**Kick-off: autonomous street sweeper robot**

Our customer is a rental firm that hires cleaning machines to car parks, event grounds and town centres. It cannot find drivers for daily sweeping. It wants a battery-driven robot that sweeps outdoors by itself and collects the litter. We plan 200 a year. This is a premium product: the firm earns on days out on hire, and hirers are not gentle.

**Work**
- Sweep a strip at least 1.0 m wide at 0.6 m/s, for five hours on a charge.
- Take leaves, cans and empty bottles up to 65 mm across and 210 mm long.
- Hold 60 kg and at least 40 litres of litter, and 20 litres of water against dust.
- Climb a 15% ramp fully loaded.

**Size**
- Pass a 950 mm gate.
- Stay within 2.0 m length and 1.4 m height for the firm's vans.
- Weigh no more than 550 kg empty.

**Surroundings**
- It works in rain, dust and grit. Electrical equipment must reach IP54.
- The depot's chargers are for 48 V batteries.
- It works among pedestrians. It must not strike a person standing in its path, and no single electrical fault may defeat a stop.
- The sweeping gear will hit kerbs and posts from every side and must survive.
- People will lean on the robot: allow 300 N at its highest point.

**Handling**
- One person empties it without tools and without lifting the litter.
- Blockages are cleared on site without tools.
- The depot changes wearing parts with hand tools.

We are a sheet-metal machine builder. The volume will not pay for hard tooling for large body panels, and fitters must be able to build the main units on a bench before final assembly.

The designer's answer:

**What the brief fixes**

At the limits, the robot weighs 550 + 60 + 20 = 630 kg, or 6,180 N. A 15% ramp takes 917 N and rolling resistance, at 3%, about 185 N. The wheels must therefore push with 1,100 N. The 1.0 m strip is wider than the 950 mm gate, so the sweeping width has to change.

**Getting a wide strip through a narrow gate**

1. **Two brushes swing out.** Fixed brushes could sweep 950 mm at most. Each front brush, 338 mm across, sits 181 mm from a pivot that is 254 mm off centre. Swung 60° outward, the pair sweeps 2 × (254 + 157 + 169) = 1,160 mm. Folded, it measures 846 mm.

2. **Two inner brushes pass the litter on.** They lean 7° forward, so their front edges sweep inward to a 444 mm roller. The front bristles overlap theirs when swung out. That costs some wear but leaves no unswept strip.

3. **The arms give way.** A self-locking actuator alone would pass every blow into the frame.
   - Inward, a sprung pivot lets the arm turn 15°.
   - For a blow from ahead on a swung-out arm, the actuator stands on a sprung rod with 22 mm of travel. Its 380 N preload gives way at 380 × 52 / 157 = 126 N on the brush spindle, and a switch stops the robot.

4. **One lift design serves all heads.** Vertical slides would run in grit. Parallel links of 160 mm on 10 mm pins keep each head level.
   - A front head of about 15 kg needs 147 / 0.49 = 300 N at full drop, against a 500 N actuator.
   - The 35 kg pickup needs 343 / 0.50 = 690 N, against 1,000 N. Both masses are estimates.
   - A 26 mm slot in each actuator's eye lets the road lift the head.

**Picking up a bottle on 2 kW**

5. **A roller feeds a suction throat.** Suction alone, through a mouth 470 × 70 mm at 20 m/s, needs 0.66 m³/s. At 3 kPa that is 2 kW in the air, which is the whole average power budget. The roller throws litter into a funnel instead, and 0.18 m³/s is enough. The air reaches 21 m/s in the 104 mm neck and 23 m/s in the 100 mm hose.

6. **The bottle sets the hose bends.** With a centre radius of 150 mm, the walls lie at 100 and 200 mm. A 65 mm bottle may be 2 × √(200² − 165²) = 226 mm long. The hose flexes as the pickup sinks, so there is no sliding seal to jam. Its clips have hand levers, as worm-drive ones would need a screwdriver.

7. **The filter sits after the bin.** A baffle turns the air down into the bin. A slotted screen then keeps leaves off a 2.8 m² cartridge, which a vibration motor shakes clean. The 1 kW blower handles only filtered air.

**Three wheels and a bin**

8. **The rear pair drives and the front wheel steers.** One driven front wheel carrying a third of the weight would need a grip of 1,100 / 2,060 = 0.53. A rear pair carrying the rest needs 0.27. Separate wheel drives also do without a differential.
   - Each needs 1,100 × 0.127 / 2 = 70 N m and is rated at 90.
   - Turning the front wheel on the spot takes about 0.8 × 2,060 × 0.0125 = 21 N m. The servo gives 40.
   - A side force of half the wheel load stresses the 30 mm steering shaft to 1,030 × 208 / 2,651 = 81 MPa. S355 yields at 345 MPa; fatigue at the shaft's shoulder and crown weld must still be worked out.

9. **The litter leaves on its own wheels.** A lift-out hopper would put 60 kg on someone's back. A wheeled bin is lowered to the floor instead. Its rim then stands at 660 mm, 21 mm below the tail bumper. Raised, the bin closes on a foam gasket. I estimate 2,150 N for that, still to be tested, against a 3,000 N actuator. Two buttons must be held to move it. Full, the bin weighs about 70 kg, too much to tip by hand, so a hand-cranked tipper, not in the model yet, is to come with each robot. Raising 690 N by 1 m at 50% efficiency takes 1,380 J, or 27 N on a 200 mm crank over 40 turns.

10. **A welded tube frame carries everything.** The rails are 40 × 40 × 4 mm S235. With all the weight at mid-wheelbase, each sees 675 N m / 6,298 mm³ = 107 MPa, ignoring help from the 8 mm deck and the side plates. S235 yields at 235; road shocks and weld fatigue have yet to be added.

**Power, water and stopping**

11. **Two 48 V, 120 Ah packs** hold 11.5 kWh, or 5.8 hours at 2 kW. They slide out sideways onto a trolley. A tank of about 22.5 litres stands above them.

12. **Electronics hang on one plate behind the nose.** Cables pass through grommets and hang in loops to the moving heads. Power runs through a 150 A fuse, an isolator and two contactors in series. Each safety channel opens one contactor and one torque-off input in each motor controller. A switch on the pickup's hatch acts on both channels, because the roller turns 25 mm behind it.

13. **Ten ultrasonic sensors watch the nose, flanks and tail.** Ahead, their field reaches 600 mm from the nose, 343 mm beyond the folded brushes. At 3 m/s² and 0.1 s reaction time, stopping from 0.67 m/s takes 142 mm. Safety edges back them up at creeping speed. Two stop buttons at the tail would be 1.5 m from someone at the nose, so each flank has one too, 0.5 m behind the nose and 800 mm up.

**Making 200 a year**

- Curved body panels: 4 mm ASA, vacuum formed on one-sided moulds and trimmed on a router. Oversize holes round steel sleeves let them expand.
- Brackets, plenum and pickup: laser-cut and folded steel, with bend radii equal to the sheet thickness. Pivots are reamed after welding where two pieces must line up.
- Hubs, shafts and bearing housings: turned. The arm knuckle is milled aluminium.
- Throat, lidar plinth, and arm, wheel and circuit-board covers: injection moulded, with draft. Camera pods, shoulder covers, belt guard and lidar cap are printed nylon.
- Tank: rotationally moulded HDPE.
- Bought: motors, actuators, wheels, brushes, blower, filter, hose, bin, bin tipper, packs and sensors.

**Assembly and service**

1. Weld and coat the frame, then fit the steering.
2. Build the four brush units on a bench and hang them on their lifts.
3. Fit the bin lift, blower, filter and hose, then the bench-built pickup.
4. Fit pump, tank, packs, wheel drives and electrics. Roll in the bin.
5. Fit the tail and nose, the roof with its lidar, then the rear cap, quarters and sides.

A brush comes off with one M8 bolt. The roller draws out sideways once the side panel, a hanger and a door with three knobs are off. The filter follows the left rear quarter panel and four knobs.

Pressed-in bearings and bushes would need a press, so the depot stocks them ready pressed into the parts that carry them: roller caps with their stubs, steering housings, lift links, knuckles with their swing shafts, shoulders and cradles. Screws, pins and clips hold all of these. Only the steering shaft sits tight in its new bearing, by 0.01 mm. At about 10 MPa and a friction of 0.15, that takes 0.15 × 10 × π × 30 × 16 = 2,260 N. A long M8 screw draws the shaft in, and a hand puller presses it out.

**Check against the brief**

| Target | Verdict |
|---|---|
| Size | Met: 1,792 × 846 × 1,260 mm, brushes folded |
| 550 kg empty | 480 kg estimated; to be weighed |
| 1.0 m at 0.6 m/s | Met: 1.16 m, 0.67 m/s |
| Five hours, 48 V | 5.8 h at 2 kW, but 3.1 h at the full load of 77 A; average draw to be tested, with larger packs if it tops 2.3 kW. The firm must say whether its chargers suit LiFePO4 and the socket's pilot contact |
| Leaves, cans and bottles | They fit the throat and hose; lifting, and a long bottle's turn down in the 192 mm before the baffle, to be tested; if it jams, the baffle must move back |
| 60 kg, 40 litres | Volume met: about 44 litres below the baffle skirt; closing the bin with 60 kg in it to be tested |
| 20 litres of water | Met: about 22.5 |
| 15% ramp | Torque met; wet grip to be tested |
| IP54 | To be tested: motor controllers, brush motors and roller motor are bought to IP65, but packs, wheel drives, steering servo, actuators, blower, pump, shaker, depth cameras, lamps, service sockets, nose and tail safety edges, safety controller, contactors, relays and fuse boxes still need a rating in their purchase specifications |
| Person in the path | To be tested, above all braking on wet paving |
| Single fault | Two channels provided for the motors; to be tested. Not shown for the actuators: if their one relay welds shut they stay live, so a second must go in series |
| Knocks from every side | Missed: a head-on blow on a folded arm passes straight through its pivot, with only a thin safety edge ahead; a swung-out one gives 181 × (cos 60° − cos 94°) = 103 mm, against 142 mm to stop |
| 300 N at the top | Mast met: 300 × 240 / 1,889 = 38 MPa, of 235; tipping met: 300 × 1.26 = 378 N m, against 4,710 N × 0.206 m to the wheel line = 970 N m; the cap's bond, the lidar's housing and its M6 clamping rod to be tested |
| Emptying | Not shown yet: the bin rolls out without tools, but the pull on a full one, with 21 mm of headroom, is to be tested, and the tipper (27 N by sum) chosen and drawn |
| Clearing blockages | To be tested in the pickup, whose hatch has two knobs but lies 750 mm in from the tail, and whose roller has no brake to still it before a hand reaches it, so one must be added or the hatch locked until it stops; missed in the hose, whose upper clip lies behind a screwed-on side panel |
| Depot service | Met for brushes, filter, belt, wheels, rubber skirts and ready-pressed bearings, though panels must be unscrewed |
| Tooling and bench assembly | Met: large panels need only one-sided moulds; brush units and pickup are bench-built |
| Cost | Not costed |

Other faults stay open. Nothing senses contact below the tail bumper. A piece of steel held to the hatch's switch would let the roller run with the hatch off: a coded switch must replace it. Only firmware keeps a recoiling swing actuator clear of the inner brush, by holding the front head's drop within 20 mm of the inner one's; a mechanical stop must back it up. All drives peaking together would draw 205 A, above the 150 A fuse and the 200 A isolator: the controllers' current limits must be lowered to fit.

**Front arms, tail and hose to be redrawn**

The model that follows still lacks these changes. All three hold up its release.

1. A second safety bumper must hang low across the tail, on a bar that swings aside by hand for the bin. Its ramp clearance has to be worked out.
2. Each front arm needs a deep foam safety bumper, which senses contact itself, ahead of its guard ring and down to its brush disc, since a low kerb passes under the ring. Its depth has to be worked out for the arm folded and swung out. A full-speed knock brings ½ × 630 × 0.67² = 141 J; the force left on the lift has to be tested.
3. A hand-latched door in the side panel must open the way to the hose's upper clip. Reach down the hose has to be tested.

design.py (build123d, millimetres) builds the pieces and their assembly, and ends with product, the parts list, where each made piece names the folder of its shop programs. Part 1 of 6:

FILE: design.py
"""Autonomous street sweeper. x runs to the rear from the rear axle, y to the robot's right, z up from the floor."""
import math
from contextlib import contextmanager
from functools import cache

from build123d import *


# ---------------------------------------------------------------- body sizes
SKIN, GLASS, SEAM = 4, 3, 3  # formed panel wall, glazing, gap between panels
STUD_GAP, SEAT_GAP = 0.18, 0.07  # a flat end against a crowned panel
PRESS = 0.02  # interference of pins and bearings
BOND, BED = 0.15, 0.12  # adhesive film under glazing and lenses, and at the crown under a flat back
SILL_Z, SPLIT_X = 81, 60  # lower edge of the flanks; seam between the front and the rear panels
WHEEL_R, ARCH_R, ARCH_LIP = 127, 136, 20
# Nose, roof and cap are one hoop. A row: centre x, z; side x, z; half width at the side.
NOSE_ROWS = [(-1040, 270, -860, 270, 333), (-1038, 295, -855, 295, 333), (-1034, 320, -850, 320, 333), (-1021, 350, -845, 350, 331),
             (-1000, 380, -840, 380, 324), (-1017, 415, -834, 412, 331), (-1037, 460, -826, 450, 332), (-1023, 525, -816, 505, 332),
             (-987, 645, -790, 620, 332), (-942, 784, -760, 740, 331), (-899, 896, -730, 840, 331), (-866, 975, -712, 895, 330),
             (-833, 1024, -697, 923, 330), (-770, 1058, -668, 945, 330), (-666, 1085, -590, 970, 331), (-534, 1110, -480, 984, 333)]
ROOF_ROWS = NOSE_ROWS[-5:] + [(-380, 1125, -360, 994, 334), (-240, 1127, -240, 999, 334), (-100, 1121, -100, 1001, 334), (20, 1110, 20, 999, 332), (110, 1099, 110, 994, 329)]
CAP_ROWS = [(30, 1109, 30, 999, 332), (110, 1100, 110, 994, 329), (220, 1086, 220, 985, 320), (330, 1069, 330, 975, 309), (410, 1056, 405, 966, 301),
            (455, 1048, 440, 962, 298), (472, 1038, 452, 958, 297), (478, 1011, 459, 950, 297), (480, 975, 464, 936, 299), (482, 938, 468, 918, 302)]
HOOP_SECTION = [(0, 1), (0.22, 0.99), (0.48, 0.92), (0.72, 0.79), (0.885, 0.63), (0.95, 0.43), (0.98, 0.2), (1, 0), (1.018, -0.2)]  # share of the half width, of the depth
FRONT_SEAM = [(-855, 289), (-836, 405), (-804, 563), (-766, 720), (-728, 847), (-712, 892), (-696, 921)]
TOP_SEAM = [(-696, 921), (-680, 936), (-655, 949), (-576, 971), (-434, 988), (-244, 999), (-54, 1001), (SPLIT_X, 998)]
REAR_SEAM = [(SPLIT_X, 998), (470, 960)]
BROW_ANGLE, BROW_ROW = 36, NOSE_ROWS[12]  # slope of the seam between nose and roof, and the row that lies in it
ARCH = [(-855, 289), (-785, 284, 45), (-640, SILL_Z, 40)]  # x, z, corner radius
QUARTER_EDGE = [(188, SILL_Z), (188, 625, 20), (276, 750, 20), (463, 820, 6)]
BEVEL_D, BEVEL_DEPTH = 20, 2.5  # the front arch and the edge round the louvre are bevelled with a ball cutter
ARCH_BEVEL, QUARTER_BEVEL = [(-869, 290), *ARCH[1:], (-590, SILL_Z, 60), (-550, SILL_Z - 10)], [(188, SILL_Z - 10), *QUARTER_EDGE[1:3], (479, 826)]
LOUVRE_EDGE = [(172, 88), (196, 88), (238, 114, 8), (238, 215, 8), (221, 243, 12), (221, 538, 15), (459, 676, 15), (462, 945), (420, 945), (400, 860, 30), (110, 885, 10), (110, 840, 10), (172, 760, 20)]
LOUVRES = [((281, 704), (409, 770)), ((268, 672), (412, 746)), ((256, 640), (414, 720)), ((243, 606), (415, 694))]
FLANK_PLAN = [(-900, 354), (-750, 358), (-600, 360), (-450, 361), (-300, 360), (-150, 356), (0, 351), (150, 342), (300, 326), (450, 305), (600, 280)]
BELT_Z, BELT_DEPTH = 376, 5
SIDE_SCREWS = [(-615, 938), (-617, 735), (-625, 329), (6, 324), (6, 729), (10, 965)]
SILL_SCREWS = [(-491, 106), (-215, 106)]
QUARTER_SCREWS, LOUVRE_SCREWS = [(91, 339), (165, 919), (391, 917)], [(205, 339)]
NOSE_SCREWS = [(-870, 477), (-850, 623), (-794, 914)]
ROOF_SCREWS = [(-715, 958), (-358, 1036), (-32, 1032)]
CAP_SCREWS = [(92, 1020), (364, 1005)]
SONAR_Z, SIDE_SONARS, NOSE_SONAR, FRONT_SONAR_Y = 429, (-551, -6), -872, 113
LOCK_AT, SOCKET_AT, FLANK_STOP_AT = (-452, 428), (-278, 418), (-500, 800)
POD_AT, FRONT_POD_Z = (-315, 600), 612
LIDAR_X, LIDAR_TOP = -242, 1260
MAST, MAST_HEAD_T, MAST_WAY, LIDAR_DOWELS, LIDAR_ROD, ANTENNA_AT = (20, 40), 8, 50, [(0, -13), (0, 13)], 200, (110, 0)

CHIN_Z, CHIN_Y, NOSE_TOP, BROW_Y = 305, 296, 1000, 265  # notch under the nose; edges of nose and roof behind the glazing
GLASS_Y, GLASS_Z, GLASS_CORNER, ROOF_GLASS_Y, ROOF_GLASS_END = 294, 466, 75, 314, (-462, 1036)
TOP_CAMERA_Z, LOW_CAMERA_Z, WAIST_CAMERA_Z, POD_SCREW_Y = 903, 525, 363, 22
BUMPER_H, BUMPER_END, BUMPER_BEAD = 17, -925, 7
COVER_WALL, DRAFT = 3, 1.5  # moulded covers
SONAR_STEM, BEZEL_T = 22, 2
NOSE_LAMP_LEADS, FLANK_LAMP_LEAD, REAR_LAMP_LEADS, BEACON_LEAD_X = [(-900, 340), (-880, BELT_Z)], (-720, BELT_Z), [(448, 750), (385, 646)], LIDAR_X + 46
ROOF_JIG_HOLES = [(x, y) for x in (-720, -520) for y in (-180, 180)]  # under the glazing
NOSE_JIG_HOLES = [(y, z) for y in (-180, 180) for z in (540, 860)]  # hold the nose for trimming, behind the glazing
LOUVRE_JIG_HOLES = [(180, 150), (180, 590), (275, 760), (440, 820)]  # in the lap behind the quarter
TAIL_X, TAIL_Z, TAIL_STUDS, STOP_BUTTONS = 458 + STUD_GAP, 680, [(y, z) for y in (-170, 170) for z in (792, 925)], [(-235, 725), (235, 725)]  # tail panel
CHARGE_AT, FILL_AT, ISOLATOR_AT, LIFT_BUTTONS, BUTTON_DEPTH = (-235, 800), (235, 922), (-235, 915), [(-235, 855), (235, 855)], 48
TAIL_BUMPER_Y, TAIL_BUMPER_XS = 276, (470, 495)  # at its ends and in its middle: bowed like the cap, it is the first to touch
TAIL_SONARS, TAIL_CAMERA_AT, TAIL_BUMPER_LEAD = [(-198, 726), (198, 726)], (0, 900), (262, 690)
SEAL_W, SEAL_DEPTH = 4, 7  # sponge strips in the seams, drawn unsqueezed
LIDAR_GAP, FOAM_T, GASKET_T, PAD_GAP = 4, 6, 14, 10  # foam is drawn unsqueezed: it goes from 6 to 4, from 14 to 10 and from 20 to 15

# ---------------------------------------------------------------- frame
RAIL, RAIL_WALL, POST, POST_WALL, FRAME_Y = 40, 4, 30, 3, 275
RAIL_Z, DECK_T, SHEET, CARRIER_T, SHELF_RAIL_W = 317, 8, 3, 4, 60
TAPPED_T, CLINCH_D, BOSS_D = 5, 6.4, 12  # plate that is tapped M5; hole for a clinch nut in thinner sheet; bosses welded through tubes
HANGER_T, HANGER_W, HANGER_SET, HANGER_Z = 6, 30, 22, (309, 341)
HANGER_SCREWS = [(294, 325), (324, 325)]  # the front sill hangers unscrew, and free the way for the roller and the belt guard
DECK_Z = RAIL_Z + RAIL / 2 + DECK_T
RAIL_X, CROSS_XS, RIB_X, RIB_Y, RIB_W = (-930, 190), (-715, -585, -60), -990, 58, 20
POST_XS, TOP_Z, SHELF_Z, PLENUM_Z = (-590, -60, 138), 960, 735, 775
AXLE_PLATE_T, BRACE_AT = 10, (-76, 87)
SLEEVE_HOLE, SLEEVE_FLANGE, JIG_HOLE = 11.5, 0.8, 9.5  # each panel screw is drawn down on a steel sleeve, round which the panel can move 1.75 each way
STUD_D, STUD_LENGTHS = 14, (18, 32, 46, 52, 62, 65, 69, 79)
STUD_TIP, PANEL_WASHER = (10, 3.3), (18, 4)  # diameter, length: the panel lies on a rubber-faced washer round the stud's tip, drawn unsqueezed
# ---------------------------------------------------------------- wheels and steering
TYRE_Y, TYRE_W, RIM_R, DISC_Y, WHEEL_PCD, COVER_R, COVER_SCREW_R = 295, 70, 100, 330, 100, 108, 76
DRIVE_PILOT, DRIVE_PCD, DRIVE_SHAFT, HUB_Y = 90, 112, 30, 288
STEER_X, FRONT_R, FRONT_W, FORK_GAP, FORK_T, CROWN_Z, CROWN_T = -874, 80, 50, 60, 8, 170, 10
HOUSING_Z, HOUSING_D, STEER_PCD, STEER_FLANGE, SERVO_TOP = 200, 80, 104, (124, 12), 430
STEER_KEY = (371, 401)
# ---------------------------------------------------------------- lift module
LINK, PITCH, CHANNEL_W, CHANNEL_LEG, PIVOT_IN, STAND_FOOT = 160, 110, 43.5, 36, 22, 81
LINK_W, LINK_DEPTH, LINK_EAR, LINK_WEB, PIN_D, PIN_GRIP, BUSH_FLANGE = 52, 26, 13, 29, 10, 52.4, 0.9
DIAGONAL = math.hypot(LINK, PITCH)
# Each head hangs on the end of a slot in its actuator's rear eye, and rides up 30 mm over the road with no more than its own weight on it
FLOAT, FLOAT_SLEEVE_D, FLOAT_EYE_T, FLOAT_WAY, RAM_CASE = 26, 14, 8, 12, (46, 172)
LIFT_Z = DECK_Z + STAND_FOOT
FRONT_LIFT, INNER_LIFT, BRUSH_DROP = (-765, 105), (-630, 178), 60  # the stand's pivots: x, y
PICKUP_LIFT, PICKUP_DROP = (-108, 150), 50
PICKUP_LIFT_Z = DECK_Z - DECK_T - STAND_FOOT - PITCH
STAND_SUNK, POST_DOWELS, TORSION_D, TORSION_AT = 5, (30, 95), 20, (-LINK / 2, -3)  # what locates the pickup's stands, posts and links for welding
# ---------------------------------------------------------------- brushes and arms
BRUSH_R, BRUSH_H, BRUSH_DISC, BRUSH_TOP, GUARD_D, GUARD_T = 169, 76, 116, 104, 146, 8
RING_EDGE_W, RING_LEAD_D = 10, 6  # the guard ring's rim is a safety edge, the foremost hard part of each arm
MOUNT_H, MOTOR_PCD, MOTOR_PILOT, BRUSH_SHAFT, HUB_FOOT, DRIVE_PIN_R = 118, 54, 40, 20, 96, 28  # heights from the bristle tips
BRUSH_PLATE_T, INNER_POST_Z = 6, 163  # the plate that carries an inner brush, and the foot of the post that it is welded to
BRUSH_PLATE_H = MOUNT_H + SHEET - BRUSH_PLATE_T
FRONT_BRUSH, INNER_BRUSH, INNER_TILT = (-1128, 254, 40), (-790, 238, 52), 7
SWING_X, SWING, YIELD_U, YIELD = -947, 60, -58, 15  # u runs along x from the swing pivot, v outward
ARM_Z, ARM_W, ARM_END, ARM_TOP, BRIDGE_T = FRONT_BRUSH[2] + MOUNT_H, 80, -44, 226, 5
KNUCKLE_Z, KNUCKLE_T, LEVER_R, TONGUE_U = 164, 40, 60, -105
LEVER = (-LEVER_R * math.sin(math.radians(SWING / 2)), LEVER_R * math.cos(math.radians(SWING / 2)))
SPINDLE_U, ANCHOR_U, RAM_U = FRONT_BRUSH[0] - SWING_X, (-58, -146), 212
RING_LEAD_U = SPINDLE_U + (GUARD_D - RING_EDGE_W) / 2
SPRING_V, SPRING_D, SPRING_WIRE, SPRING_FREE, ANCHOR_EYE, HOOK_SEAT = 54, 16, 2.5, 66, 14, 0.5
SPRING_FITTED = ANCHOR_U[0] - ANCHOR_EYE - ANCHOR_U[1] - 2 * HOOK_SEAT  # from wire to wire of its hooks, which bear off centre in the anchors' holes
ARM_WASHER = (18, 10.5, 1.6)  # under the knuckle: it leaves the arm 0.6 of end play
SHOULDER_Z, SHOULDER_T, SHOULDER_V, BOSS_Z, SWING_BOSS_D = 258, 8, 42, 205.6, 34
# The swing actuator stands on a sprung rod. A blow from ahead on the swung-out brush, from 110 N, drives it back: the arm folds
# up to 34 degrees further, with 640 N at most on the actuator, and a switch stops the machine
RECOIL, RECOIL_D, RECOIL_HEAD, LUG_T, LUG_W, BUSH_COLLAR = 22, 20, (25, -11, 13), 15, 36, 1.5  # the head: diameter, and its ends from the pin
RECOIL_SPRING_D, RECOIL_WIRE, RECOIL_FITTED, RECOIL_FREE = 30, 4, 96, 128
COLLAR_D, COLLAR_L, SWITCH_GAP, SWITCH_L = 34, 14, 1.5, 50  # the switch, sure to 4 mm, sees a collar that is pinned to the rod and wider than its face
FRONT_LUG_U = RAM_U + RECOIL_HEAD[2] + RECOIL + BUSH_COLLAR
RECOIL_SEAT_U = FRONT_LUG_U + LUG_T + 5 + COLLAR_L  # where the spring stands on the collar
REAR_LUG_U = RECOIL_SEAT_U + RECOIL_FITTED
RECOIL_PIN_U, SWITCH_U, RECOIL_END_U = RECOIL_SEAT_U - COLLAR_L / 2, RECOIL_SEAT_U - COLLAR_L + 6, REAR_LUG_U + LUG_T + BUSH_COLLAR
ARM_COVER_V, ARM_SCREWS, SHOULDER_SCREWS = 53.1, [(-186, 216), (-113, 216)], (27, 109)  # the shoulder cover's screws stand level, in the plate's edge
# ---------------------------------------------------------------- pickup
ROLLER_AT, ROLLER_R, ROLLER_Y, CHEEK_Y, CHEEK_T = (-425, 140), 110, 222, 235, TAPPED_T
ROLLER_CORE_R, CHEVRON = 35, 22  # at work the core is 70 over the road; the ends of each row lead, and drive litter to the middle
HOOD = [(-590, 125), (-590, 165), (-485, 265), (-290, 265), (-290, 84)]  # at work its front edge is 95 over the road
SKIRT, SKIRT_T, STRIP_Z, SKIRT_SCREWS = [(-606, 96), (-606, 72), (-578, 35), (-298, 35), (-298, 96)], 4, 88, (-585, -490, -320)
FLAP_ZS, FLAP_TS, FLAP_SCREWS = (140, 100), (2, SKIRT_T), (-200, -70, 70, 200)  # front and rear
INTAKE, FINGER_W = 40, 52  # the front flap ends higher to let air in, and is slit into fingers that a can or a bottle bends aside
# The throat rises through the deck, between the packs. A bottle of 65 x 210 that lies on the bristle tips can turn upright in it
THROAT_ROWS, THROAT_BORE, THROAT_WALL = [(300, 112, HOOD[3][1]), (156, 109.2, 339), (107, 105.6, 436)], 104, 4  # inside: width, depth, z
THROAT_SCREWS, THROAT_WAY = [(a, b) for a in (-44, 44) for b in (-151, 151)], (-64, 72, 90)  # its window in the deck: front, rear, half width
HATCH, HATCH_Z, HATCH_KNOBS = (180, 90), 188, [(-106, 0), (106, 0)]  # clean-out in the hood's rear wall, reached from the bin's bay without tools
HATCH_SWITCH, HATCH_TAB_Y, SWITCH_BRACKET_Y = (-268, 259), -20, 5  # the switch's x, z: it lies above the hatch, and sees a tab that leaves with it
DOOR_KNOBS, DOOR_DOWELS = [(-568, 145), (-315, 240), (-303, 115)], [(-545, 178), (-305, 205)]  # the left cheek is a door for the roller
ROLLER_BEARING_W, CAP_FLANGE, STUB_D, STUB_END, HUB_FACE, DOG_Y, DOG_L = 20.6, 10, 25, 180, 208, 200, 50  # the roller's hubs slip onto two stubs
ROLLER_PLAY = 1.5  # behind each driving pin, for the core to grow into when it is warm
ROLLER_MOTOR_AT, ROLLER_MOTOR_PCD, CAP_PCD, PULLEYS, BELT_W, PULLEY_Y, PULLEY_PIN = (-572, 248), 64, 70, (28, 112), 12, 249, 24
BELT_GUARD_SCREWS, BELT_GUARD_LIFT, PRINT_WALL = [(-510, 202), (-345, 185)], 30, 2.5
# 0.18 m3/s of air speeds up all the way, from 6 m/s over the roller to 21 in the throat's neck and 23 in the hose: what passes the neck reaches the bin
DUCT_X, DUCT_BORE, DUCT_WALL, DUCT_BEND, INLET_Z = -357, 100, 3, 150, 890
CUFF_D, CUFF_L, CUFF_LIP, CUFF_STRETCH = 110, 30, 1, 0.6
SPIGOT_SCREWS, SPIGOT_T, SPIGOT_L, SEAL_T = [(a, b) for a in (-68, 68) for b in (-42, 42)], 5, 34, 20
# ---------------------------------------------------------------- bin, plenum, water, electrics
BIN_Z, BIN_FOOT, BIN_MOUTH, BIN_RIM, BIN_WHEEL, BIN_WHEEL_R, HOOP_Z = (105, 765), (105, 383, 106), (42, 410, 164), (18, 29), (356, 169), 64, 438
BIN_WALL, BIN_WHEEL_Y, BIN_HEEL = 4, 120, 30  # the heel slopes up between the wheels, so that the bin tips onto them
GUARD_SCREWS = [(365, 478), (365, 582), (255, 570)]
GRIP_AT, GRIP_D, GRIP_Y, GRIP_ROOM = (438, 695), 22, 75, 50  # the bin's moulded top handle, with a recess for a gloved hand
BIN_STOP_Y, BIN_STOP_GAP = 120, 1.5  # two ramps on the tail plate push the rising bin home, and keep it in the cradle
GUIDE_AT, GUIDE_D, CRADLE_T, BIN_DROP, RAM_FOOT_Y = (-15, 215), 20, 6, 115, 28
SLEEVE_D, SLEEVE_WALL, SLEEVE_L = 32, 5, 260  # with the bushes 245 apart, 2150 N close a full bin on its gasket, and its rear rim sags 0.6
CRADLE_RIB_Y = GUIDE_AT[1] - SLEEVE_D / 2 - CRADLE_T
BIN_DOWN, BEAM_X, BEAM_H = BIN_Z[0] - 2, 12, 60  # the drop at which the bin is about to stand; the cradle's cross beam
CRADLE_Z = BIN_Z[1] - BIN_RIM[1]
ROD_PLATE_T, ROD_PLATE_SCREWS, ROD_OVER = 6, (26, 50), 20  # the rods pass the plenum's floor, and their plates are screwed down with the cradle raised
PLENUM_X, PLENUM_Y, PLENUM_TOP, GUSSET_Z = (-40, 422), 190, 992, (895, 955)
BAFFLE_X, BAFFLE_Y, BAFFLE_DIP, BAFFLE_STRIP_Z, BAFFLE_SCREWS = 155, 152, 90, 754, (-135, -45, 45, 135)  # its rubber skirt dips into the bin, and clears the lowered one
FAN_AT, FAN_PCD, FILTER_D, FILTER_BORE, PLEATS, FILTER_GAP = (276, 878), 152, 168, 92, 110, 4  # 2.8 m2 of medium, passed at 0.06 m/s
# A slotted sleeve of 0.2 m2, met at 0.9 m/s, keeps leaves off the cartridge. It is shaken with it, and sheds them into the bin
SCREEN_D, SCREEN_T, SCREEN_SLOT, SCREEN_SLOTS, SCREEN_ROWS = 174, 2, (80, 8), 40, (68, 158, 248, 338)
LID_D, LID_PCD, LID_GAP, SHAKER_SCREWS = 198, 224, 15, [(-38, 0), (38, 0)]  # lid, shaker, screen and cartridge swing together on rubber mounts and foam
FILTER_L, VACUUM_AT = 2 * PLENUM_Y + TAPPED_T + LID_GAP - FILTER_GAP, (80, 905)
TAIL_FACE, TAIL_PLATE_X, SCROLL_R, SCROLL_DEPTH = TAIL_X - STUD_GAP, TAIL_X - STUD_GAP - CARRIER_T, 112, 74
# The blower blows down into a slotted box behind the right louvre, which the air leaves at about 8 m/s
DIFFUSER_X, DIFFUSER_T, DIFFUSER_EDGE = (FAN_AT[0] - SCROLL_R - 4, FAN_AT[0] + 6), 2, [(186, 772), (205, 741), (205, 590)]  # the inner wall: y, z
DIFFUSER_SLOT, DIFFUSER_ROWS, DIFFUSER_SCREWS = 10, range(605, 735, 14), [(177, 620), (177, 740), (262, 763)]
# Each pack slides out over the deck onto a lift trolley; its plug, its handles and the four screws of its ears are on its outer face
PACK_X, PACK_Y, PACK_H, PACK_EAR_T, PACK_SCREW_ZS = (-565, -85), (85, FRAME_Y + CARRIER_T), 350, 4, (450, 640)
PACK_PLUG, PACK_PLUG_Z, PACK_HANDLES = (70, 36, 36), 672, [(-130, 290), (130, 290), (0, 40)]
PACK_MIDDLE, PACK_SCREWS = sum(PACK_X) / 2, [(x, z) for x in POST_XS[:2] for z in PACK_SCREW_ZS]
TANK_X, TANK_Y, TANK_H, TANK_WALL, STRAP_XS, STRAP_T, FILLER_AT = (-562, -324), 200, 280, 5, (-500, -386), 2, (-443, -120)  # foam pads take up its 1 percent of scatter
PUMP_AT, PUMP_SCREW_Y, NOZZLE_AT, TRAY_Y, TRAY_LIP = (-510, 0), 48, (-982, 153), 243, 60
STRAP_IN, STRAP_Y, PAD_Y, TRAY_X = TANK_Y + PAD_GAP - 1, TANK_Y + PAD_GAP + 21, 125, (TANK_X[0] - PAD_GAP, TANK_X[1] + PAD_GAP)
BAY_X, BIN_LEAD_Z = POST_XS[1] + POST / 2, 400  # wall between the packs and the bin
BULKHEAD_X, BULKHEAD_EDGE = POST_XS[0] - POST / 2 - TAPPED_T, [(262, 1010, 8), (262, 575, 8), (144, 575, 8), (144, 430, 8)]
# Units on the bulkhead: y, z, width, height, depth
UNITS = {"Computer": (-135, 935, 190, 130, 60), "Drive controller": (135, 950, 180, 100, 55), "Brush controller": (135, 845, 180, 80, 45), "Converter": (135, 755, 180, 70, 50),
         "Fuse block": (135, 685, 100, 40, 35), "Sonar unit": (135, 615, 170, 60, 40), "Safety relay": (-170, 625, 120, 70, 70), "Actuator relay": (-56, 625, 30, 36, 35),
         "Main fuse": (78, 498, 92, 110, 60), "Contactor": (-78, 537, 80, 66, 70), "Contactor 2": (-78, 466, 80, 66, 70), "Charge relay": (-70, 665, 30, 36, 35)}
BOARD_AT, BOARD, BOARD_HOLES, BOARD_LIFT = (-140, 770), (210, 130, 1.6), [(a, b) for a in (-100, 0, 100) for b in (-60, 60)], 10
BOARD_COVER, BOARD_COVER_SCREWS, STATUS_LED = (220, 140, 50), [(a, b) for a in (-95, 0, 95) for b in (-76, 76)], (-32, 15)
BOARD_GASKET_T, BOARD_GASKET_GAP, COVER_FLANGE = 2, 1.6, 4  # the cover's rubber gasket is drawn unsqueezed
PLUG_ROW, PLUG_PITCHES = 48, (24, 11.5)  # the board's two rows of plugs, one for each lead
ACTUATOR_PLUGS = ("right swing", "right front lift", "right inner lift", "pickup lift", "left front lift", "left swing", "left inner lift", "bin lift")
SERVICE_PLUGS = ("actuator supply", "supply", "CAN", "safety", "pump", "shaker", *[f"{side} {lamp} lamp" for side in ("left", "right") for lamp in ("front", "turn")],
                 *[f"{side} {strip} strip" for side in ("left", "right") for strip in ("nose", "flank")], "beacon", "left brake lamp", "right brake lamp")
# Cable ways through the deck: x, y
GROMMETS = {"Bulkhead grommet": (138, 32, 8), "Axle grommet": (40, 38, 8), "Round grommet": (0, 20, 8), "Slot grommet": (14, 18, 8), "Board grommet": (184, 16, 4)}  # span, width, depth
BULKHEAD_WAY = (0, 649)
ARM_WAY, INNER_WAY, ROLLER_WAY, BUMPER_WAY, AXLE_WAY = (-894, 184), (-757, 222), (-650, 0), (-965, 0), (-110, 0)
X, Y, Z = Vector(1, 0, 0), Vector(0, 1, 0), Vector(0, 0, 1)
SIDES = (-1, 1)  # left, right


# ---------------------------------------------------------------- outlines and surfaces
def sin(degrees):
    return math.sin(math.radians(degrees))


def cos(degrees):
    return math.cos(math.radians(degrees))


def blend(rows, t):
    """A smooth curve that the rows steer; t runs from 0 at the first row to 1 at the last."""
    ends = [[2 * a - b for a, b in zip(rows[i], rows[j])] for i, j in ((0, 1), (-1, -2))]
    steer, s = [ends[0], *rows, ends[1]], t * (len(rows) - 1)
    k = min(max(int(s), 0), len(rows) - 2)
    f = s - k
    shares = ((1 - f) ** 3, 3 * f ** 3 - 6 * f * f + 4, -3 * f ** 3 + 3 * f * f + 3 * f + 1, f ** 3)
    return [sum(w * row[i] for w, row in zip(shares, steer[k:k + 4])) / 6 for i in range(len(rows[0]))]


def ramp(value, start, end):
    """Rises smoothly from 0 at start to 1 at end."""
    t = min(max((value - start) / (end - start), 0), 1)
    return t * t * (3 - 2 * t)


def soft(value, radius):
    """The value where it is positive, else 0, with the kink rounded."""
    return (value + math.hypot(value, radius)) / 2


def steps(*spans):
    """Values from the first to the last: start, count, next, count, ..., end."""
    return [a + (b - a) * k / n for a, n, b in zip(spans[::2], spans[1::2], spans[2::2]) for k in range(n)] + [spans[-1]]


def outline(*corners):
    """A face through corners (u, v) or (u, v, radius); a list of points among them is a spline."""
    runs = []
    for k, c in enumerate(corners):
        if isinstance(c, list):
            runs.append(Edge.make_spline([Vector(*p) for p in c]))
        elif len(c) == 2 or not c[2]:
            runs.append(Vector(*c[:2]))
        else:
            before, after = corners[k - 1], corners[(k + 1) % len(corners)]
            p = Vector(*c[:2])
            a, b = [(Vector(*(n[i] if isinstance(n, list) else n)[:2]) - p).normalized() for n, i in ((before, -1), (after, 0))]
            half = a.get_angle(b) / 2
            reach = c[2] * cos(half) / sin(half)
            runs.append(Edge.make_three_point_arc(p + a * reach, p + (a + b).normalized() * (c[2] / sin(half) - c[2]), p + b * reach))
    edges = []
    for run, following in zip(runs, runs[1:] + runs[:1]):
        a, b = run @ 1 if isinstance(run, Edge) else run, following @ 0 if isinstance(following, Edge) else following
        edges += [run] * isinstance(run, Edge) + ([Edge.make_line(a, b)] if (a - b).length > 1e-6 else [])
    face = Face(Wire(edges))
    return face if face.normal_at().Z > 0 else -face


def disc(d, centre=(0, 0)):
    return Face(Wire.make_circle(d / 2, Plane((*centre, 0))))


def slot(a, b, width):
    """A slot between two centres."""
    a, b = Vector(*a), Vector(*b)
    on = (b - a).normalized() * width / 2
    off = Z.cross(on)
    return Face(Wire([Edge.make_line(a - off, b - off), Edge.make_three_point_arc(b - off, b + on, b + off), Edge.make_line(b + off, a + off), Edge.make_three_point_arc(a + off, a - on, a - off)]))


def panel(u0, u1, v0, v1, radius=0):
    """A rectangle with round corners."""
    return outline((u0, v0, radius), (u1, v0, radius), (u1, v1, radius), (u0, v1, radius))


def inset(face, by):
    """The face, smaller all round."""
    return Face(face.outer_wire().offset_2d(-by, Kind.INTERSECTION))


def across(face, y0=-500, y1=500):
    """A side-view outline (x, z) drawn out from y0 to y1."""
    return Solid.extrude(Plane.XZ.offset(-y0) * face, Y * (y1 - y0))


def lengthwise(face, x0=-1200, x1=600):
    """A front-view outline (y, z) drawn out from x0 to x1."""
    return Solid.extrude(Plane.YZ.offset(x0) * face, X * (x1 - x0))


def upright(face, z0=0, z1=1300):
    """A plan outline (x, y) drawn out from z0 to z1."""
    return Solid.extrude(Plane.XY.offset(z0) * face, Z * (z1 - z0))


def both_sides(half):
    """A symmetric list of corners (y, ...) from its right half."""
    return [*half, *[(-c[0], *c[1:]) for c in reversed(half)]]


class Surface:
    """The outer face of a panel, as a point for each (u, v), and walls that follow it."""

    def __init__(self, point, us, vs):
        self.point, self.us, self.vs = point, us, vs
        self.du, self.dv = (us[-1] - us[0]) * 1e-4, (vs[-1] - vs[0]) * 1e-4

    def rates(self, u, v):
        return ((self.point(u + self.du, v) - self.point(u - self.du, v)) / (2 * self.du),
                (self.point(u, v + self.dv) - self.point(u, v - self.dv)) / (2 * self.dv))

    def normal(self, u, v):
        a, b = self.rates(u, v)
        return a.cross(b).normalized()

    @cache
    def grid(self):
        return [[(self.point(u, v), self.normal(u, v)) for v in self.vs] for u in self.us]

    @cache
    def plane(self, x=None, y=None, z=None, lift=0):
        """The tangent plane where two of x, y, z hold, met from the left, the front or above; its y runs uphill."""
        ray = Axis((x, -600, z), Y) if y is None else Axis((-1300, y, z), X) if x is None else Axis((x, y, 1400), -Z)
        at, normal = self.face(0).find_intersection_points(ray)[0]
        normal = normal if normal.dot(ray.direction) < 0 else -normal
        return Plane(at + normal * lift, x_dir=Z.cross(normal), z_dir=normal)

    @cache
    def face(self, lift):
        """The surface, lifted outward."""
        ribs = [Edge.make_spline([p + n * lift for p, n in row], parameters=self.vs) for row in self.grid()]
        return Shell.make_loft([Wire([rib]) for rib in ribs]).face()

    @cache
    def wall(self, inner, outer):
        """The solid between two lifts."""
        faces = self.face(inner), self.face(outer)
        rims = [Face.make_surface_from_curves(a, b) for a, b in zip(*(f.edges() for f in faces))]
        return Solid(Shell([*faces, *rims])).fix()


def hoop(rows, ribs=1):
    """A stretch of the hoop: the crowned section carried along the rows."""
    section = both_sides(HOOP_SECTION[1:][::-1])
    section.insert(len(HOOP_SECTION) - 1, HOOP_SECTION[0])

    def point(u, v):
        (cx, cz, sx, sz, half), (wide, deep) = blend(rows, u), blend(section, 1 - v)
        return Vector(sx + (cx - sx) * deep, half * wide, sz + (cz - sz) * deep)
    return Surface(point, steps(0, ribs * (len(rows) - 1), 1), steps(0, len(section) - 1, 1))


def flank_width(x, z):
    """Half the body's width: a crowned plan, a facet round the front and the top, the belt groove, two creases."""
    width = blend(FLANK_PLAN, (x - FLANK_PLAN[0][0]) / (FLANK_PLAN[-1][0] - FLANK_PLAN[0][0]))[1]
    front = -745 + 0.2 * (z - 330) + 0.12 * soft(z - 780, 60) - x
    top = z - (940 - 0.00013 * (x + 20) ** 2)
    width -= math.hypot(0.21 * soft(front, 12), 0.2 * soft(top, 10) * (1 - 0.6 * ramp(x, -100, 400)))
    width -= 0.02 * soft(z - (757 + 0.21 * x), 25) + 0.008 * soft(z - 430, 60)
    width -= BELT_DEPTH * ramp(z, BELT_Z - 30, BELT_Z - 10) * ramp(z, BELT_Z + 30, BELT_Z + 10)
    crease = 308 - 0.17 * (x + 844) - 0.00006 * (x + 844) ** 2
    return width + 17 * ramp(x, -170, -640) * ramp(z, crease + 14, crease - 34) * (0.25 + 0.75 * ramp(z, 20, 260)) - 7 * ramp(z, 340, 260) * ramp(x, -500, -200) + 4 * ramp(math.hypot(x, z - WHEEL_R), ARCH_R + 2 * ARCH_LIP, ARCH_R)


def flank(x0, x1, count, sunk=0):
    return Surface(lambda x, z: Vector(x, sunk - flank_width(x, z), z), steps(x0, count, x1), steps(60, 3, 150, 24, 420, 14, 860, 8, 1020))


NOSE, ROOF, CAP = hoop(NOSE_ROWS[:-2]), hoop(ROOF_ROWS), hoop(CAP_ROWS, 4)
FLANK, QUARTER, LOUVRE = flank(-880, 80, 44), flank(40, 490, 20), flank(40, 490, 20, sunk=SKIN + BOND + SEAT_GAP)


def bore(plane, d, depth=30):
    """A hole square to a panel."""
    return Solid.make_cylinder(d / 2, depth, plane.offset(-depth / 2))


def other_side(shape):
    return shape.mirror(Plane.XZ)


def brow(reach):
    """A point on the seam between nose and roof."""
    x, z = FRONT_SEAM[-1]
    return (x - reach * cos(BROW_ANGLE), z + reach * sin(BROW_ANGLE))


@cache
def nose_outline():
    return inset(outline(FRONT_SEAM, brow(300), (-1100, 900), (-1100, FRONT_SEAM[0][1])), SEAM / 2)


@cache
def roof_outline():
    return inset(outline(TOP_SEAM, (SPLIT_X, 1200), (brow(300)[0], 1200), brow(300)), SEAM / 2)


@cache
def cap_outline():
    return inset(outline(*REAR_SEAM, (520, REAR_SEAM[1][1]), (520, 1200), (SPLIT_X, 1200)), SEAM / 2)


def arch_opening():
    return disc(2 * ARCH_R, (0, WHEEL_R))


def side_edge():
    return outline(FRONT_SEAM[::-1], *ARCH[1:], (SPLIT_X, SILL_Z), TOP_SEAM[::-1])


@cache
def side_outline():
    return (inset(side_edge(), SEAM / 2) - arch_opening()).faces().sort_by(SortBy.AREA)[-1]


@cache
def quarter_outline():
    return (inset(outline((SPLIT_X, SILL_Z), *QUARTER_EDGE, *REAR_SEAM[::-1]), SEAM / 2) - arch_opening()).faces().sort_by(SortBy.AREA)[-1]


@cache
def louvre_outline():
    return (outline(*LOUVRE_EDGE) - [slot(a, b, 9) for a, b in LOUVRES]).face()


# ---------------------------------------------------------------- plain features
def at(point, z=Z, x=None):
    """A place whose z axis points along z."""
    return Plane(Vector(*point), x_dir=x, z_dir=z).location


def rod(d, start, end):
    start, end = Vector(*start), Vector(*end)
    return Solid.make_cylinder(d / 2, (end - start).length, Plane(start, z_dir=end - start))


def block(x0, x1, y0, y1, z0, z1):
    return Solid.make_box(x1 - x0, y1 - y0, z1 - z0, Plane((x0, y0, z0)))


def round_about(pcd, count, start=45, centre=(0, 0)):
    return [(centre[0] + pcd / 2 * cos(start + 360 * k / count), centre[1] + pcd / 2 * sin(start + 360 * k / count)) for k in range(count)]


def plate(face, thickness, holes=(), windows=()):
    """A flat piece on z = 0; holes: (diameter, centres)."""
    with BuildPart() as part:
        with BuildSketch():
            add(face)
            for window in windows:
                add(window, mode=Mode.SUBTRACT)
            for d, centres in holes:
                with Locations(*centres):
                    Circle(d / 2, mode=Mode.SUBTRACT)
        extrude(amount=thickness)
    return part.part


def turned(*profile):
    """A round piece about z, from corners (radius, z)."""
    with BuildPart() as part:
        with BuildSketch(Plane.XZ):
            add(outline(*profile))
        revolve(axis=Axis.Z)
    return part.part


def ring(outer, bore, z0, z1):
    return turned((bore / 2, z0), (outer / 2, z0), (outer / 2, z1), (bore / 2, z1))


def tube(w, h, wall, length):
    """Rectangular tube along x from 0."""
    with BuildPart() as part:
        with BuildSketch(Plane.YZ):
            RectangleRounded(w, h, wall + 1)
            RectangleRounded(w - 2 * wall, h - 2 * wall, 1, mode=Mode.SUBTRACT)
        extrude(amount=length)
    return part.part


def folded(path, t):
    """The section of a bent sheet that lies right of the path; the inner radius is one thickness."""
    points = [Vector(*p) for p in path]
    ways = [(b - a).normalized() for a, b in zip(points, points[1:])]
    left, right = [], []
    for p, a, b in zip(points, ways[:1] + ways, ways + ways[-1:]):
        q, turn = p + (a + b).cross(Z) * (t / (1 + a.dot(b))), a.cross(b).Z
        radii = (0, 0) if abs(turn) < 1e-9 else (t, 2 * t) if turn > 0 else (2 * t, t)
        left.append((p.X, p.Y, radii[0]))
        right.append((q.X, q.Y, radii[1]))
    return outline(*left, *right[::-1])


def featured(body, plus=(), less=(), within=None):
    """A body with its bosses added, its holes and pockets cut, and trimmed to an outline."""
    with BuildPart() as part:
        add(body)
        if within:
            add(within, mode=Mode.INTERSECT)
        if plus:
            add(list(plus))
        if less:
            add(list(less), mode=Mode.SUBTRACT)
    return part.part


def keyway(width, reach, z0, z1):
    return block(0, reach, -width / 2, width / 2, z0, z1)


def hexagon(flats, z0, z1):
    return upright(outline(*round_about(flats / cos(30), 6, 0)), z0, z1)


def flipped(plane):
    """The same seat on the right side."""
    o, n = plane.origin, plane.z_dir
    n = Vector(n.X, -n.Y, n.Z)
    return Plane((o.X, -o.Y, o.Z), x_dir=Z.cross(n), z_dir=n)


def seats(surface, spots):
    return [surface.plane(x=x, z=z) for x, z in spots]


def both(planes):
    return [*planes, *map(flipped, planes)]


def bores(holes):
    return [bore(plane, d) for plane, d in holes]


def sized(d, planes):
    return [(plane, d) for plane in planes]


# ---------------------------------------------------------------- body panels
def nose_holes():
    sides = both(seats(NOSE, [(NOSE_SONAR, SONAR_Z), *NOSE_LAMP_LEADS]))
    wide = both([NOSE.plane(y=-FRONT_SONAR_Y, z=SONAR_Z)]) + [plane for plane, _ in glass_holes(0)]
    return sized(6.6, sides + [NOSE.plane(y=y, z=z) for y, z in [*NOSE_JIG_HOLES, (0, WAIST_CAMERA_Z), (0, CHIN_Z + BUMPER_H / 2)]]) + sized(14, wide) + sized(SLEEVE_HOLE, both(seats(NOSE, NOSE_SCREWS)))


def glass_holes(lift=BOND + GLASS):
    return sized(6.6, [NOSE.plane(y=y, z=z, lift=lift) for y, z in ((0, TOP_CAMERA_Z), (0, FRONT_POD_Z), (0, LOW_CAMERA_Z), (-POD_SCREW_Y, FRONT_POD_Z + 5), (POD_SCREW_Y, FRONT_POD_Z + 5))])


def roof_holes():
    return sized(SLEEVE_HOLE, both(seats(ROOF, ROOF_SCREWS))) + sized(JIG_HOLE, [ROOF.plane(x=x, y=y) for x, y in ROOF_JIG_HOLES]) + [(Plane(ROOF.plane(x=LIDAR_X, y=0).origin), MAST_WAY)]


def cap_holes():
    return sized(SLEEVE_HOLE, both(seats(CAP, CAP_SCREWS)))


def side_holes():
    return sized(SLEEVE_HOLE, seats(FLANK, SIDE_SCREWS + SILL_SCREWS)) + sized(6.6, seats(FLANK, [*[(x, SONAR_Z) for x in SIDE_SONARS], POD_AT, FLANK_LAMP_LEAD])) + sized(12.5, seats(FLANK, [LOCK_AT, SOCKET_AT])) + sized(22.3, seats(FLANK, [FLANK_STOP_AT]))


def quarter_holes():
    return sized(SLEEVE_HOLE, seats(QUARTER, QUARTER_SCREWS))


def louvre_holes():
    return sized(6.6, seats(LOUVRE, LOUVRE_JIG_HOLES + REAR_LAMP_LEADS + LOUVRE_SCREWS))


def brow_line(lift, drop):
    """The seam between nose and roof, seen from the front."""
    u = NOSE_ROWS.index(BROW_ROW) / (len(NOSE.us) - 1)
    return [(p.Y, p.Z - drop) for v in steps(0.15, 14, 0.85) for p in [NOSE.point(u, v) + NOSE.normal(u, v) * lift]]


@cache
def nose_front_outline():
    """Seen from the front: the chin's notch, and the top edge behind the glazing."""
    return outline(*both_sides([(400, NOSE_TOP), (400, 250), (CHIN_Y, 250), (CHIN_Y, CHIN_Z, 12)]))


@cache
def roof_plan_outline():
    """Seen from above: the front edge, under the glazing."""
    return outline(*both_sides([(-400, 100), (-400, -900), (-BROW_Y, -900), (-BROW_Y, -770, 12), (-140, -800, 200)])).mirror(Plane((0, 0, 0), z_dir=(1, -1, 0)))


@cache
def glass_outline():
    arc = brow_line(BOND, 4)
    arc = arc if arc[0][0] > 0 else arc[::-1]
    cap = outline(arc, (arc[-1][0], 400), (arc[0][0], 400))
    return (cap & panel(-GLASS_Y, GLASS_Y, GLASS_Z, 1200, GLASS_CORNER)).face()


def make_nose():
    return featured(NOSE.wall(-SKIN, 0) & across(nose_outline()), less=bores(nose_holes()), within=lengthwise(nose_front_outline()))


def make_roof():
    return featured(ROOF.wall(-SKIN, 0) & across(roof_outline()), less=bores(roof_holes()), within=upright(roof_plan_outline()))


def make_rear_cap():
    return featured(CAP.wall(-SKIN, 0), less=bores(cap_holes()), within=across(cap_outline()))


def make_front_glazing():
    return featured(NOSE.wall(BOND, BOND + GLASS), less=bores(glass_holes()), within=lengthwise(glass_outline()))


def brow_frame():
    """The roof glazing is formed square to the seam in front of it."""
    return Plane((ROOF_GLASS_END[0], 0, ROOF_GLASS_END[1]), x_dir=(cos(BROW_ANGLE), 0, -sin(BROW_ANGLE)), z_dir=(sin(BROW_ANGLE), 0, cos(BROW_ANGLE)))


def make_roof_glazing():
    floor = brow_frame().to_local_coords(Vector(FRONT_SEAM[-1][0], 0, FRONT_SEAM[-1][1])).Z + SEAM / 2
    return featured(brow_frame().location.inverse() * ROOF.wall(BOND, BOND + GLASS), within=block(-600, 0, -ROOF_GLASS_Y, ROOF_GLASS_Y, floor, 300))


def bevel_line(surface, corners):
    """The ball's centre as it follows an edge of the flank."""
    first, last = Vector(*corners[0]), Vector(*corners[-1])
    edge = Wire([e for e in outline(*corners, (last.X, 0), (first.X - 100, 0)).edges() if e.bounding_box().min.Y > 1])
    spots = [edge @ t for t in steps(0, int(edge.length / 12), 1)]
    return Edge.make_spline([surface.point(p.X, p.Y) + surface.normal(p.X, p.Y) * (BEVEL_D / 2 - BEVEL_DEPTH) for p in spots])


def bevel(surface, corners):
    path = bevel_line(surface, corners)
    sections = [Plane(path @ t, x_dir=Y.cross(path % t).cross(path % t), z_dir=path % t) for t in steps(0, int(path.length / 5), 1)]
    return Solid.make_loft([Wire.make_circle(BEVEL_D / 2, plane) for plane in sections])


@cache
def make_left_side_panel():
    return featured(FLANK.wall(-SKIN, 0), less=[*bores(side_holes()), bevel(FLANK, ARCH_BEVEL)], within=across(side_outline()))


@cache
def make_left_quarter():
    return featured(QUARTER.wall(-SKIN, 0), less=[*bores(quarter_holes()), bevel(QUARTER, QUARTER_BEVEL)], within=across(quarter_outline()))


@cache
def make_left_louvre():
    return featured(LOUVRE.wall(-SKIN, 0), less=bores(louvre_holes()), within=across(louvre_outline()))


TAIL_FITTINGS = {"Stop button": STOP_BUTTONS, "Lift button": LIFT_BUTTONS, "Charge socket": [CHARGE_AT], "Water inlet": [FILL_AT]}
TAIL_HOLES, TAIL_LEADS = sum(TAIL_FITTINGS.values(), [ISOLATOR_AT]), [*TAIL_SONARS, TAIL_CAMERA_AT, TAIL_BUMPER_LEAD]


def make_tail_panel():
    """The collars of buttons and sockets pass it, and clamp the steel plate alone."""
    holes = [(SLEEVE_HOLE, TAIL_STUDS), (34, [*STOP_BUTTONS, *LIFT_BUTTONS, ISOLATOR_AT]), (42, [CHARGE_AT, FILL_AT]), (6.6, TAIL_LEADS)]
    return plate(outline(*both_sides([(286, TAIL_Z, 10), (287, 820), (283, 957, 6)])), SKIN, holes)


def make_tail_plate():
    """Steel behind the tail panel: it bears the buttons and sockets, in holes of 22.3 (IEC 60947-5-1)."""
    return plate(panel(-280, 280, TAIL_Z + 1, 950, 10), CARRIER_T, [(6.6, TAIL_STUDS), (22.3, TAIL_HOLES), (9, TAIL_LEADS)])


def make_bin_stop():
    x, top = BIN_MOUTH[1] + BIN_RIM[0] + BIN_STOP_GAP, BIN_Z[1] + 5
    return plate(outline((TAIL_PLATE_X, CRADLE_Z - 35), (TAIL_PLATE_X, top), (x, top, 3), (x, CRADLE_Z + 4, 10), (TAIL_PLATE_X - 3, CRADLE_Z - 35)), CRADLE_T)


def make_tail_bumper():
    (ends, middle), back = TAIL_BUMPER_XS, TAIL_X + SKIN
    with BuildPart() as part:
        with BuildSketch(Plane.XY.offset(TAIL_Z + 1)):
            with BuildLine():
                ThreePointArc((ends, -TAIL_BUMPER_Y), (middle, 0), (ends, TAIL_BUMPER_Y))
                Polyline((ends, TAIL_BUMPER_Y), (back, TAIL_BUMPER_Y), (back, -TAIL_BUMPER_Y), (ends, -TAIL_BUMPER_Y))
            make_face()
        extrude(amount=BUMPER_H)
        fillet(part.edges().filter_by(GeomType.CIRCLE), 4)
    return part.part


def seam_seal(surface, face):
    return featured(surface.wall(-0.5 - SEAL_DEPTH, -0.5), within=across(face))


def beside(a, b, start):
    """A seal's width to the left of a straight seam, from so far off it."""
    a, b = Vector(*a), Vector(*b)
    left = Z.cross(b - a).normalized()
    return outline(*[tuple(p + left * off)[:2] for p, off in ((a, start), (b, start), (b, start + SEAL_W), (a, start + SEAL_W))])


@cache
def make_left_side_seal():
    """Round the side panel's front, top and rear."""
    over, seam = SEAL_W - SEAM / 2, [Vector(*p) for p in FRONT_SEAM + TOP_SEAM[1:]]
    moved = [tuple(p + Z.cross(b - a).normalized() * over)[:2] for a, p, b in zip(seam[:1] + seam, seam, seam[1:] + seam[-1:])]
    front, top = moved[:len(FRONT_SEAM)], moved[len(FRONT_SEAM) - 1:]
    wider = outline(front[::-1], (SPLIT_X + over, front[0][1]), (SPLIT_X + over, top[-1][1]), top[::-1])
    return seam_seal(FLANK, ((wider - inset(side_edge(), SEAM / 2)) & panel(-900, 100, FRONT_SEAM[0][1] + 6, 1100)).face())


@cache
def make_left_quarter_seal():
    return seam_seal(QUARTER, (beside(*REAR_SEAM, -SEAM / 2) & panel(SPLIT_X + SEAL_W - SEAM / 2, REAR_SEAM[1][0] - 2, 900, 1100)).face())


def make_brow_seal():
    """Between the two glazings in the middle, and between nose and roof on the flanks."""
    seam = beside(brow(SEAL_W), brow(300), -SEAM / 2)
    crown = featured(ROOF.wall(2 * BOND, GLASS), within=across(seam, -GLASS_Y, GLASS_Y))
    return featured(crown, [featured(ROOF.wall(1 - SEAL_DEPTH, 1), within=across(seam, *span)) for span in ((-500, -BROW_Y), (BROW_Y, 500))])


def make_cap_seal():
    return seam_seal(CAP, beside((SPLIT_X, REAR_SEAM[0][1] + SEAL_W - 1), (SPLIT_X, 1200), -SEAM / 2))


def overlay(surface, cutter, thickness=3):
    """A flexible strip that is bonded to a panel."""
    return featured(surface.wall(BOND, BOND + thickness), within=cutter)


@cache
def make_left_front_lamp():
    tip = lengthwise(outline((-400, 280), (-260, 280), (-191, 342, 12), (-260, 404), (-400, 404)))
    return overlay(NOSE, across(outline((-1050, 333), (-876, 327, 6), (-858, 349, 6), (-1050, 353))) & tip)


@cache
def make_left_nose_strip():
    return overlay(NOSE, across(panel(-1050, -853, BELT_Z - 7, BELT_Z + 9), -400, -55), 2)


@cache
def make_left_flank_strip():
    return overlay(FLANK, across(slot((-815, BELT_Z), (-623, BELT_Z), 16)), 2)

@cache
def make_left_brake_lamp():
    return overlay(LOUVRE, across(slot((344, 620), (432, 671), 17)), 6)


@cache
def make_left_turn_lamp():
    return overlay(LOUVRE, across(panel(443, 459, 698, 803, 5)), 6)


def make_bumper():
    """Contact strip with a bead, along the nose's lower edge, which backs it."""
    middle, top = CHIN_Z + BUMPER_H / 2, CHIN_Z + BUMPER_H
    bead = featured(NOSE.wall(7, 13), within=across(slot((-1070, middle), (BUMPER_END - 24, middle), BUMPER_BEAD)))
    return featured(NOSE.wall(BOND, 9), [bead], within=across(outline((-1060, CHIN_Z), (BUMPER_END, CHIN_Z), (BUMPER_END - 12, top), (-1060, top))))


def pod(base, top, height, wall=2.5):
    """A hollow wedge on z = 0."""
    with BuildPart() as part:
        for face, z in ((outline(*base), 0), (outline(*top), height)):
            with BuildSketch(Plane.XY.offset(z)):
                add(face)
        loft(ruled=True)
        fillet(part.edges().group_by(Axis.Z)[-1], 3.5)
        for corners, z, by in ((base, 0, 3 * wall), (top, height - wall, 1.3 * wall)):
            with BuildSketch(Plane.XY.offset(z)):
                add(inset(outline(*[c[:2] for c in corners]), by))
        loft(ruled=True, mode=Mode.SUBTRACT)
    return part.part


POD_BASE, POD_TOP, POD_H = [(-82, 17, 9), (5, -63, 9), (79, 2, 9), (46, 57, 9)], [(-46, 12, 6), (4, -37, 6), (35, -6, 6), (8, 31, 6)], 40
FRONT_POD_BASE, FRONT_POD_TOP, FRONT_POD_H = [(-48, -32, 8), (48, -32, 8), (42, 36, 8), (-42, 36, 8)], [(-30, -14, 5), (30, -14, 5), (28, 2, 5), (-28, 2, 5)], 27


def pod_window(base, top, height):
    """The middle of the pod's first flank, where the camera looks out."""
    a, b, c, d = Vector(*base[0][:2]), Vector(*base[1][:2]), Vector(*top[0][:2], height), Vector(*top[1][:2], height)
    return Plane((a + b + c + d) / 4, x_dir=b - a, z_dir=(b - a).cross((c + d - a - b) / 2))


def camera_seat(window):
    return [window.location * upright(slot((-14, 0), (14, 0), 12.4), -9, 5), window.location * upright(slot((-14, 0), (14, 0), 15), -1, 5)]


@cache
def make_left_pod():
    return featured(pod(POD_BASE, POD_TOP, POD_H), less=camera_seat(pod_window(POD_BASE, POD_TOP, POD_H)))


def make_front_pod():
    return featured(pod(FRONT_POD_BASE, FRONT_POD_TOP, FRONT_POD_H), less=camera_seat(pod_window(FRONT_POD_BASE, FRONT_POD_TOP, FRONT_POD_H)))


def make_depth_camera():
    return featured(upright(slot((-14, 0), (14, 0), 14.6), -1, 0.5), [upright(slot((-14, 0), (14, 0), 12), -7, -1)])


def make_sonar():
    return featured(upright(slot((0, -9), (0, 9), 19), 0, 3), [rod(6.4, (0, 0, 0), (0, 0, -SONAR_STEM))])


def make_sonar_bezel():
    return plate(slot((0, -10), (0, 10), 30), BEZEL_T, [(6.6, [(0, 0)])])


def front_sonar_place():
    return Plane(NOSE.plane(y=-FRONT_SONAR_Y, z=SONAR_Z).origin - X * 11, x_dir=-Y, z_dir=-X)


@cache
def make_left_sonar_wedge():
    """Stands the sensor upright on the nose's overhang."""
    place = front_sonar_place()
    with BuildPart() as part:
        for width, depth in ((24, 0), (38, -28)):
            with BuildSketch(place.offset(depth)):
                SlotCenterToCenter(18, width, rotation=90)
        loft(ruled=True)
        add([NOSE.wall(-SKIN, 0.2), bore(place, 6.8, 60)], mode=Mode.SUBTRACT)
    return part.solids().sort_by(Axis.X)[0]


def make_button_camera():
    return turned((0, -12), (3.2, -12), (3.2, 0), (6.5, 0), (13, 1.4), (13, 6), (9, 11), (0, 13))


def make_waist_camera():
    """Its barrel looks down at the brushes."""
    barrel = at((0, 4, 2), (0, -sin(52), cos(52))) * turned((0, -6), (12, -6, 5), (12, 19, 2), (8, 19), (7, 21), (0, 22))
    return featured(turned((0, -12), (3.2, -12), (3.2, 0), (6.5, 0), (17, 2.6), (17, 5), (0, 5)), [barrel & upright(disc(80), 3, 40)])


def make_lock():
    return turned((0, -20), (6, -20), (6, 0), (14, 0), (14, 2), (11, 4), (0, 4))


def make_service_socket():
    return turned((0, -20), (6, -20), (6, 0), (9, 0), (9, 3), (0, 3))


def make_stop_button():
    return turned((0, -BUTTON_DEPTH), (11, -BUTTON_DEPTH), (11, 0), (15, 0), (15, 7), (8, 7), (8, 12), (16, 12), (16, 17), (11, 20), (0, 21))


def make_lift_button():
    return turned((0, -BUTTON_DEPTH), (11, -BUTTON_DEPTH), (11, 0), (15, 0), (15, 6), (14, 7), (10, 7), (10, 6), (0, 6))


def make_isolator():
    """Its neck passes the tail from behind, and ends in a sunk knob."""
    top = CARRIER_T + 12
    grip = [upright((disc(17) - panel(-2, 2, -9, 9)).faces()[k], top - 6, top) for k in (0, 1)]
    return featured(upright(panel(-28, 28, -28, 28, 6), -45, 0), [rod(22, (0, 0, 0), (0, 0, top))], grip)


PLINTH_TOP = 1160
LIDAR_Z = (PLINTH_TOP + LIDAR_GAP, 1232)


def make_tail_socket():
    """A flush socket under its cap."""
    return turned((0, -20), (11, -20), (11, 0), (19, 0), (19, 7), (17, 9), (0, 9))


def make_panel_sleeve():
    length = SKIN + STUD_GAP + SEAT_GAP
    return turned((3.1, -length), (4, -length), (4, 0), (7.5, 0), (7.5, SLEEVE_FLANGE), (3.1, SLEEVE_FLANGE))


def cable_way(name, centre=(0, 0), by=0):
    """The opening for a grommet."""
    (span, width, _), (a, b) = GROMMETS[name], centre
    return slot((a, b - span / 2), (a, b + span / 2), width + 2 * by) if span else disc(width + 2 * by, centre)


def make_grommet(name):
    depth = GROMMETS[name][2]
    return featured(upright(cable_way(name, by=0.3), -depth, 0), [upright(cable_way(name, by=3), 0, 2)], [upright(cable_way(name, by=-1.5), -depth, 2)])


def make_ring_nut():
    return ring(30, 22, 0, 8)


PLINTH_FLANK = [(124, 1110), (101, 1133), (86, 1150), (76, 1157), (64, PLINTH_TOP)]


def plinth_body(less):
    flank_line = [(r - 0.65 * less, z - 0.75 * less) for r, z in PLINTH_FLANK[:-1]] + [(PLINTH_FLANK[-1][0], PLINTH_TOP - less)]
    return Pos(LIDAR_X, 0, 0) * turned((0, PLINTH_TOP - less), (0, flank_line[0][1]), flank_line)


PLINTH_HOLES = [(MAST_WAY, LIDAR_X), (6, BEACON_LEAD_X)]  # diameter, x


def plinth_shell():
    return featured(plinth_body(0), less=[plinth_body(COVER_WALL), ROOF.wall(-24, BOND)])


def make_plinth():
    return featured(plinth_shell(), less=[rod(d, (x, 0, PLINTH_TOP - 6), (x, 0, PLINTH_TOP)) for d, x in PLINTH_HOLES])


def make_lidar_seal():
    return plate(disc(68), FOAM_T, windows=[disc(52)])


def make_beacon():
    return turned((37, 0), (61, 0), (58, 9), (50, 13), (48, 21), (37, 23))


def make_lidar():
    """Its base has a central thread and two dowel holes."""
    return featured(upright(disc(70), 0, LIDAR_Z[1] - LIDAR_Z[0]), less=[upright(disc(6), 0, 10), *[upright(disc(4.04, p), 0, 5) for p in LIDAR_DOWELS]])


def lidar_cap_body(less):
    height = LIDAR_TOP - LIDAR_Z[1] - less
    return turned((0, less), (68 - less, less, 1), (68 - less, height - 3, 20 - less), (25, height, 100), (0, height))


def make_lidar_cap():
    return featured(lidar_cap_body(0), less=[lidar_cap_body(PRINT_WALL), upright(disc(50), 0, PRINT_WALL)])


def make_antenna():
    return turned((0, 0), (40, 0), (40, 16, 8), (0, 16))


# ---------------------------------------------------------------- frame
def make_rail():
    return tube(RAIL, RAIL, RAIL_WALL, RAIL_X[1] - RAIL_X[0])


def make_cross_tube():
    return tube(RAIL, RAIL, RAIL_WALL, 2 * (FRAME_Y - RAIL))


def make_nose_rib():
    return tube(RIB_W, RAIL, POST_WALL, CROSS_XS[0] - RAIL / 2 - RIB_X)


def light_tube(length):
    return tube(POST, POST, POST_WALL, length)


def make_rear_upright():
    return light_tube(TOP_Z - DECK_Z)


def make_upright():
    """Drilled for the bosses that a pack is screwed to."""
    return featured(make_rear_upright(), less=[across(disc(BOSS_D, (z - DECK_Z, 0))) for z in PACK_SCREW_ZS])


def make_plenum_gusset():
    """Ties the plenum's end wall to the rear upright, against the push of the bin's lift."""
    return plate(panel(0, FRAME_Y - PLENUM_Y - 12, *GUSSET_Z), SHEET)


def make_top_rail():
    start = POST_XS[0] - POST / 2
    return featured(light_tube(POST_XS[2] + POST / 2 - start), less=[rod(BOSS_D, (LIDAR_X - start, 0, -POST), (LIDAR_X - start, 0, POST))])


def make_top_cross_tube():
    return light_tube(2 * (FRAME_Y - POST))


SHELF_RAIL_L, SHELF_RAIL_HOLES = POST_XS[1] - POST_XS[0] - POST, [(x - POST_XS[0] - POST / 2, FRAME_Y - SHELF_RAIL_W / 2 - STRAP_Y) for x in STRAP_XS]
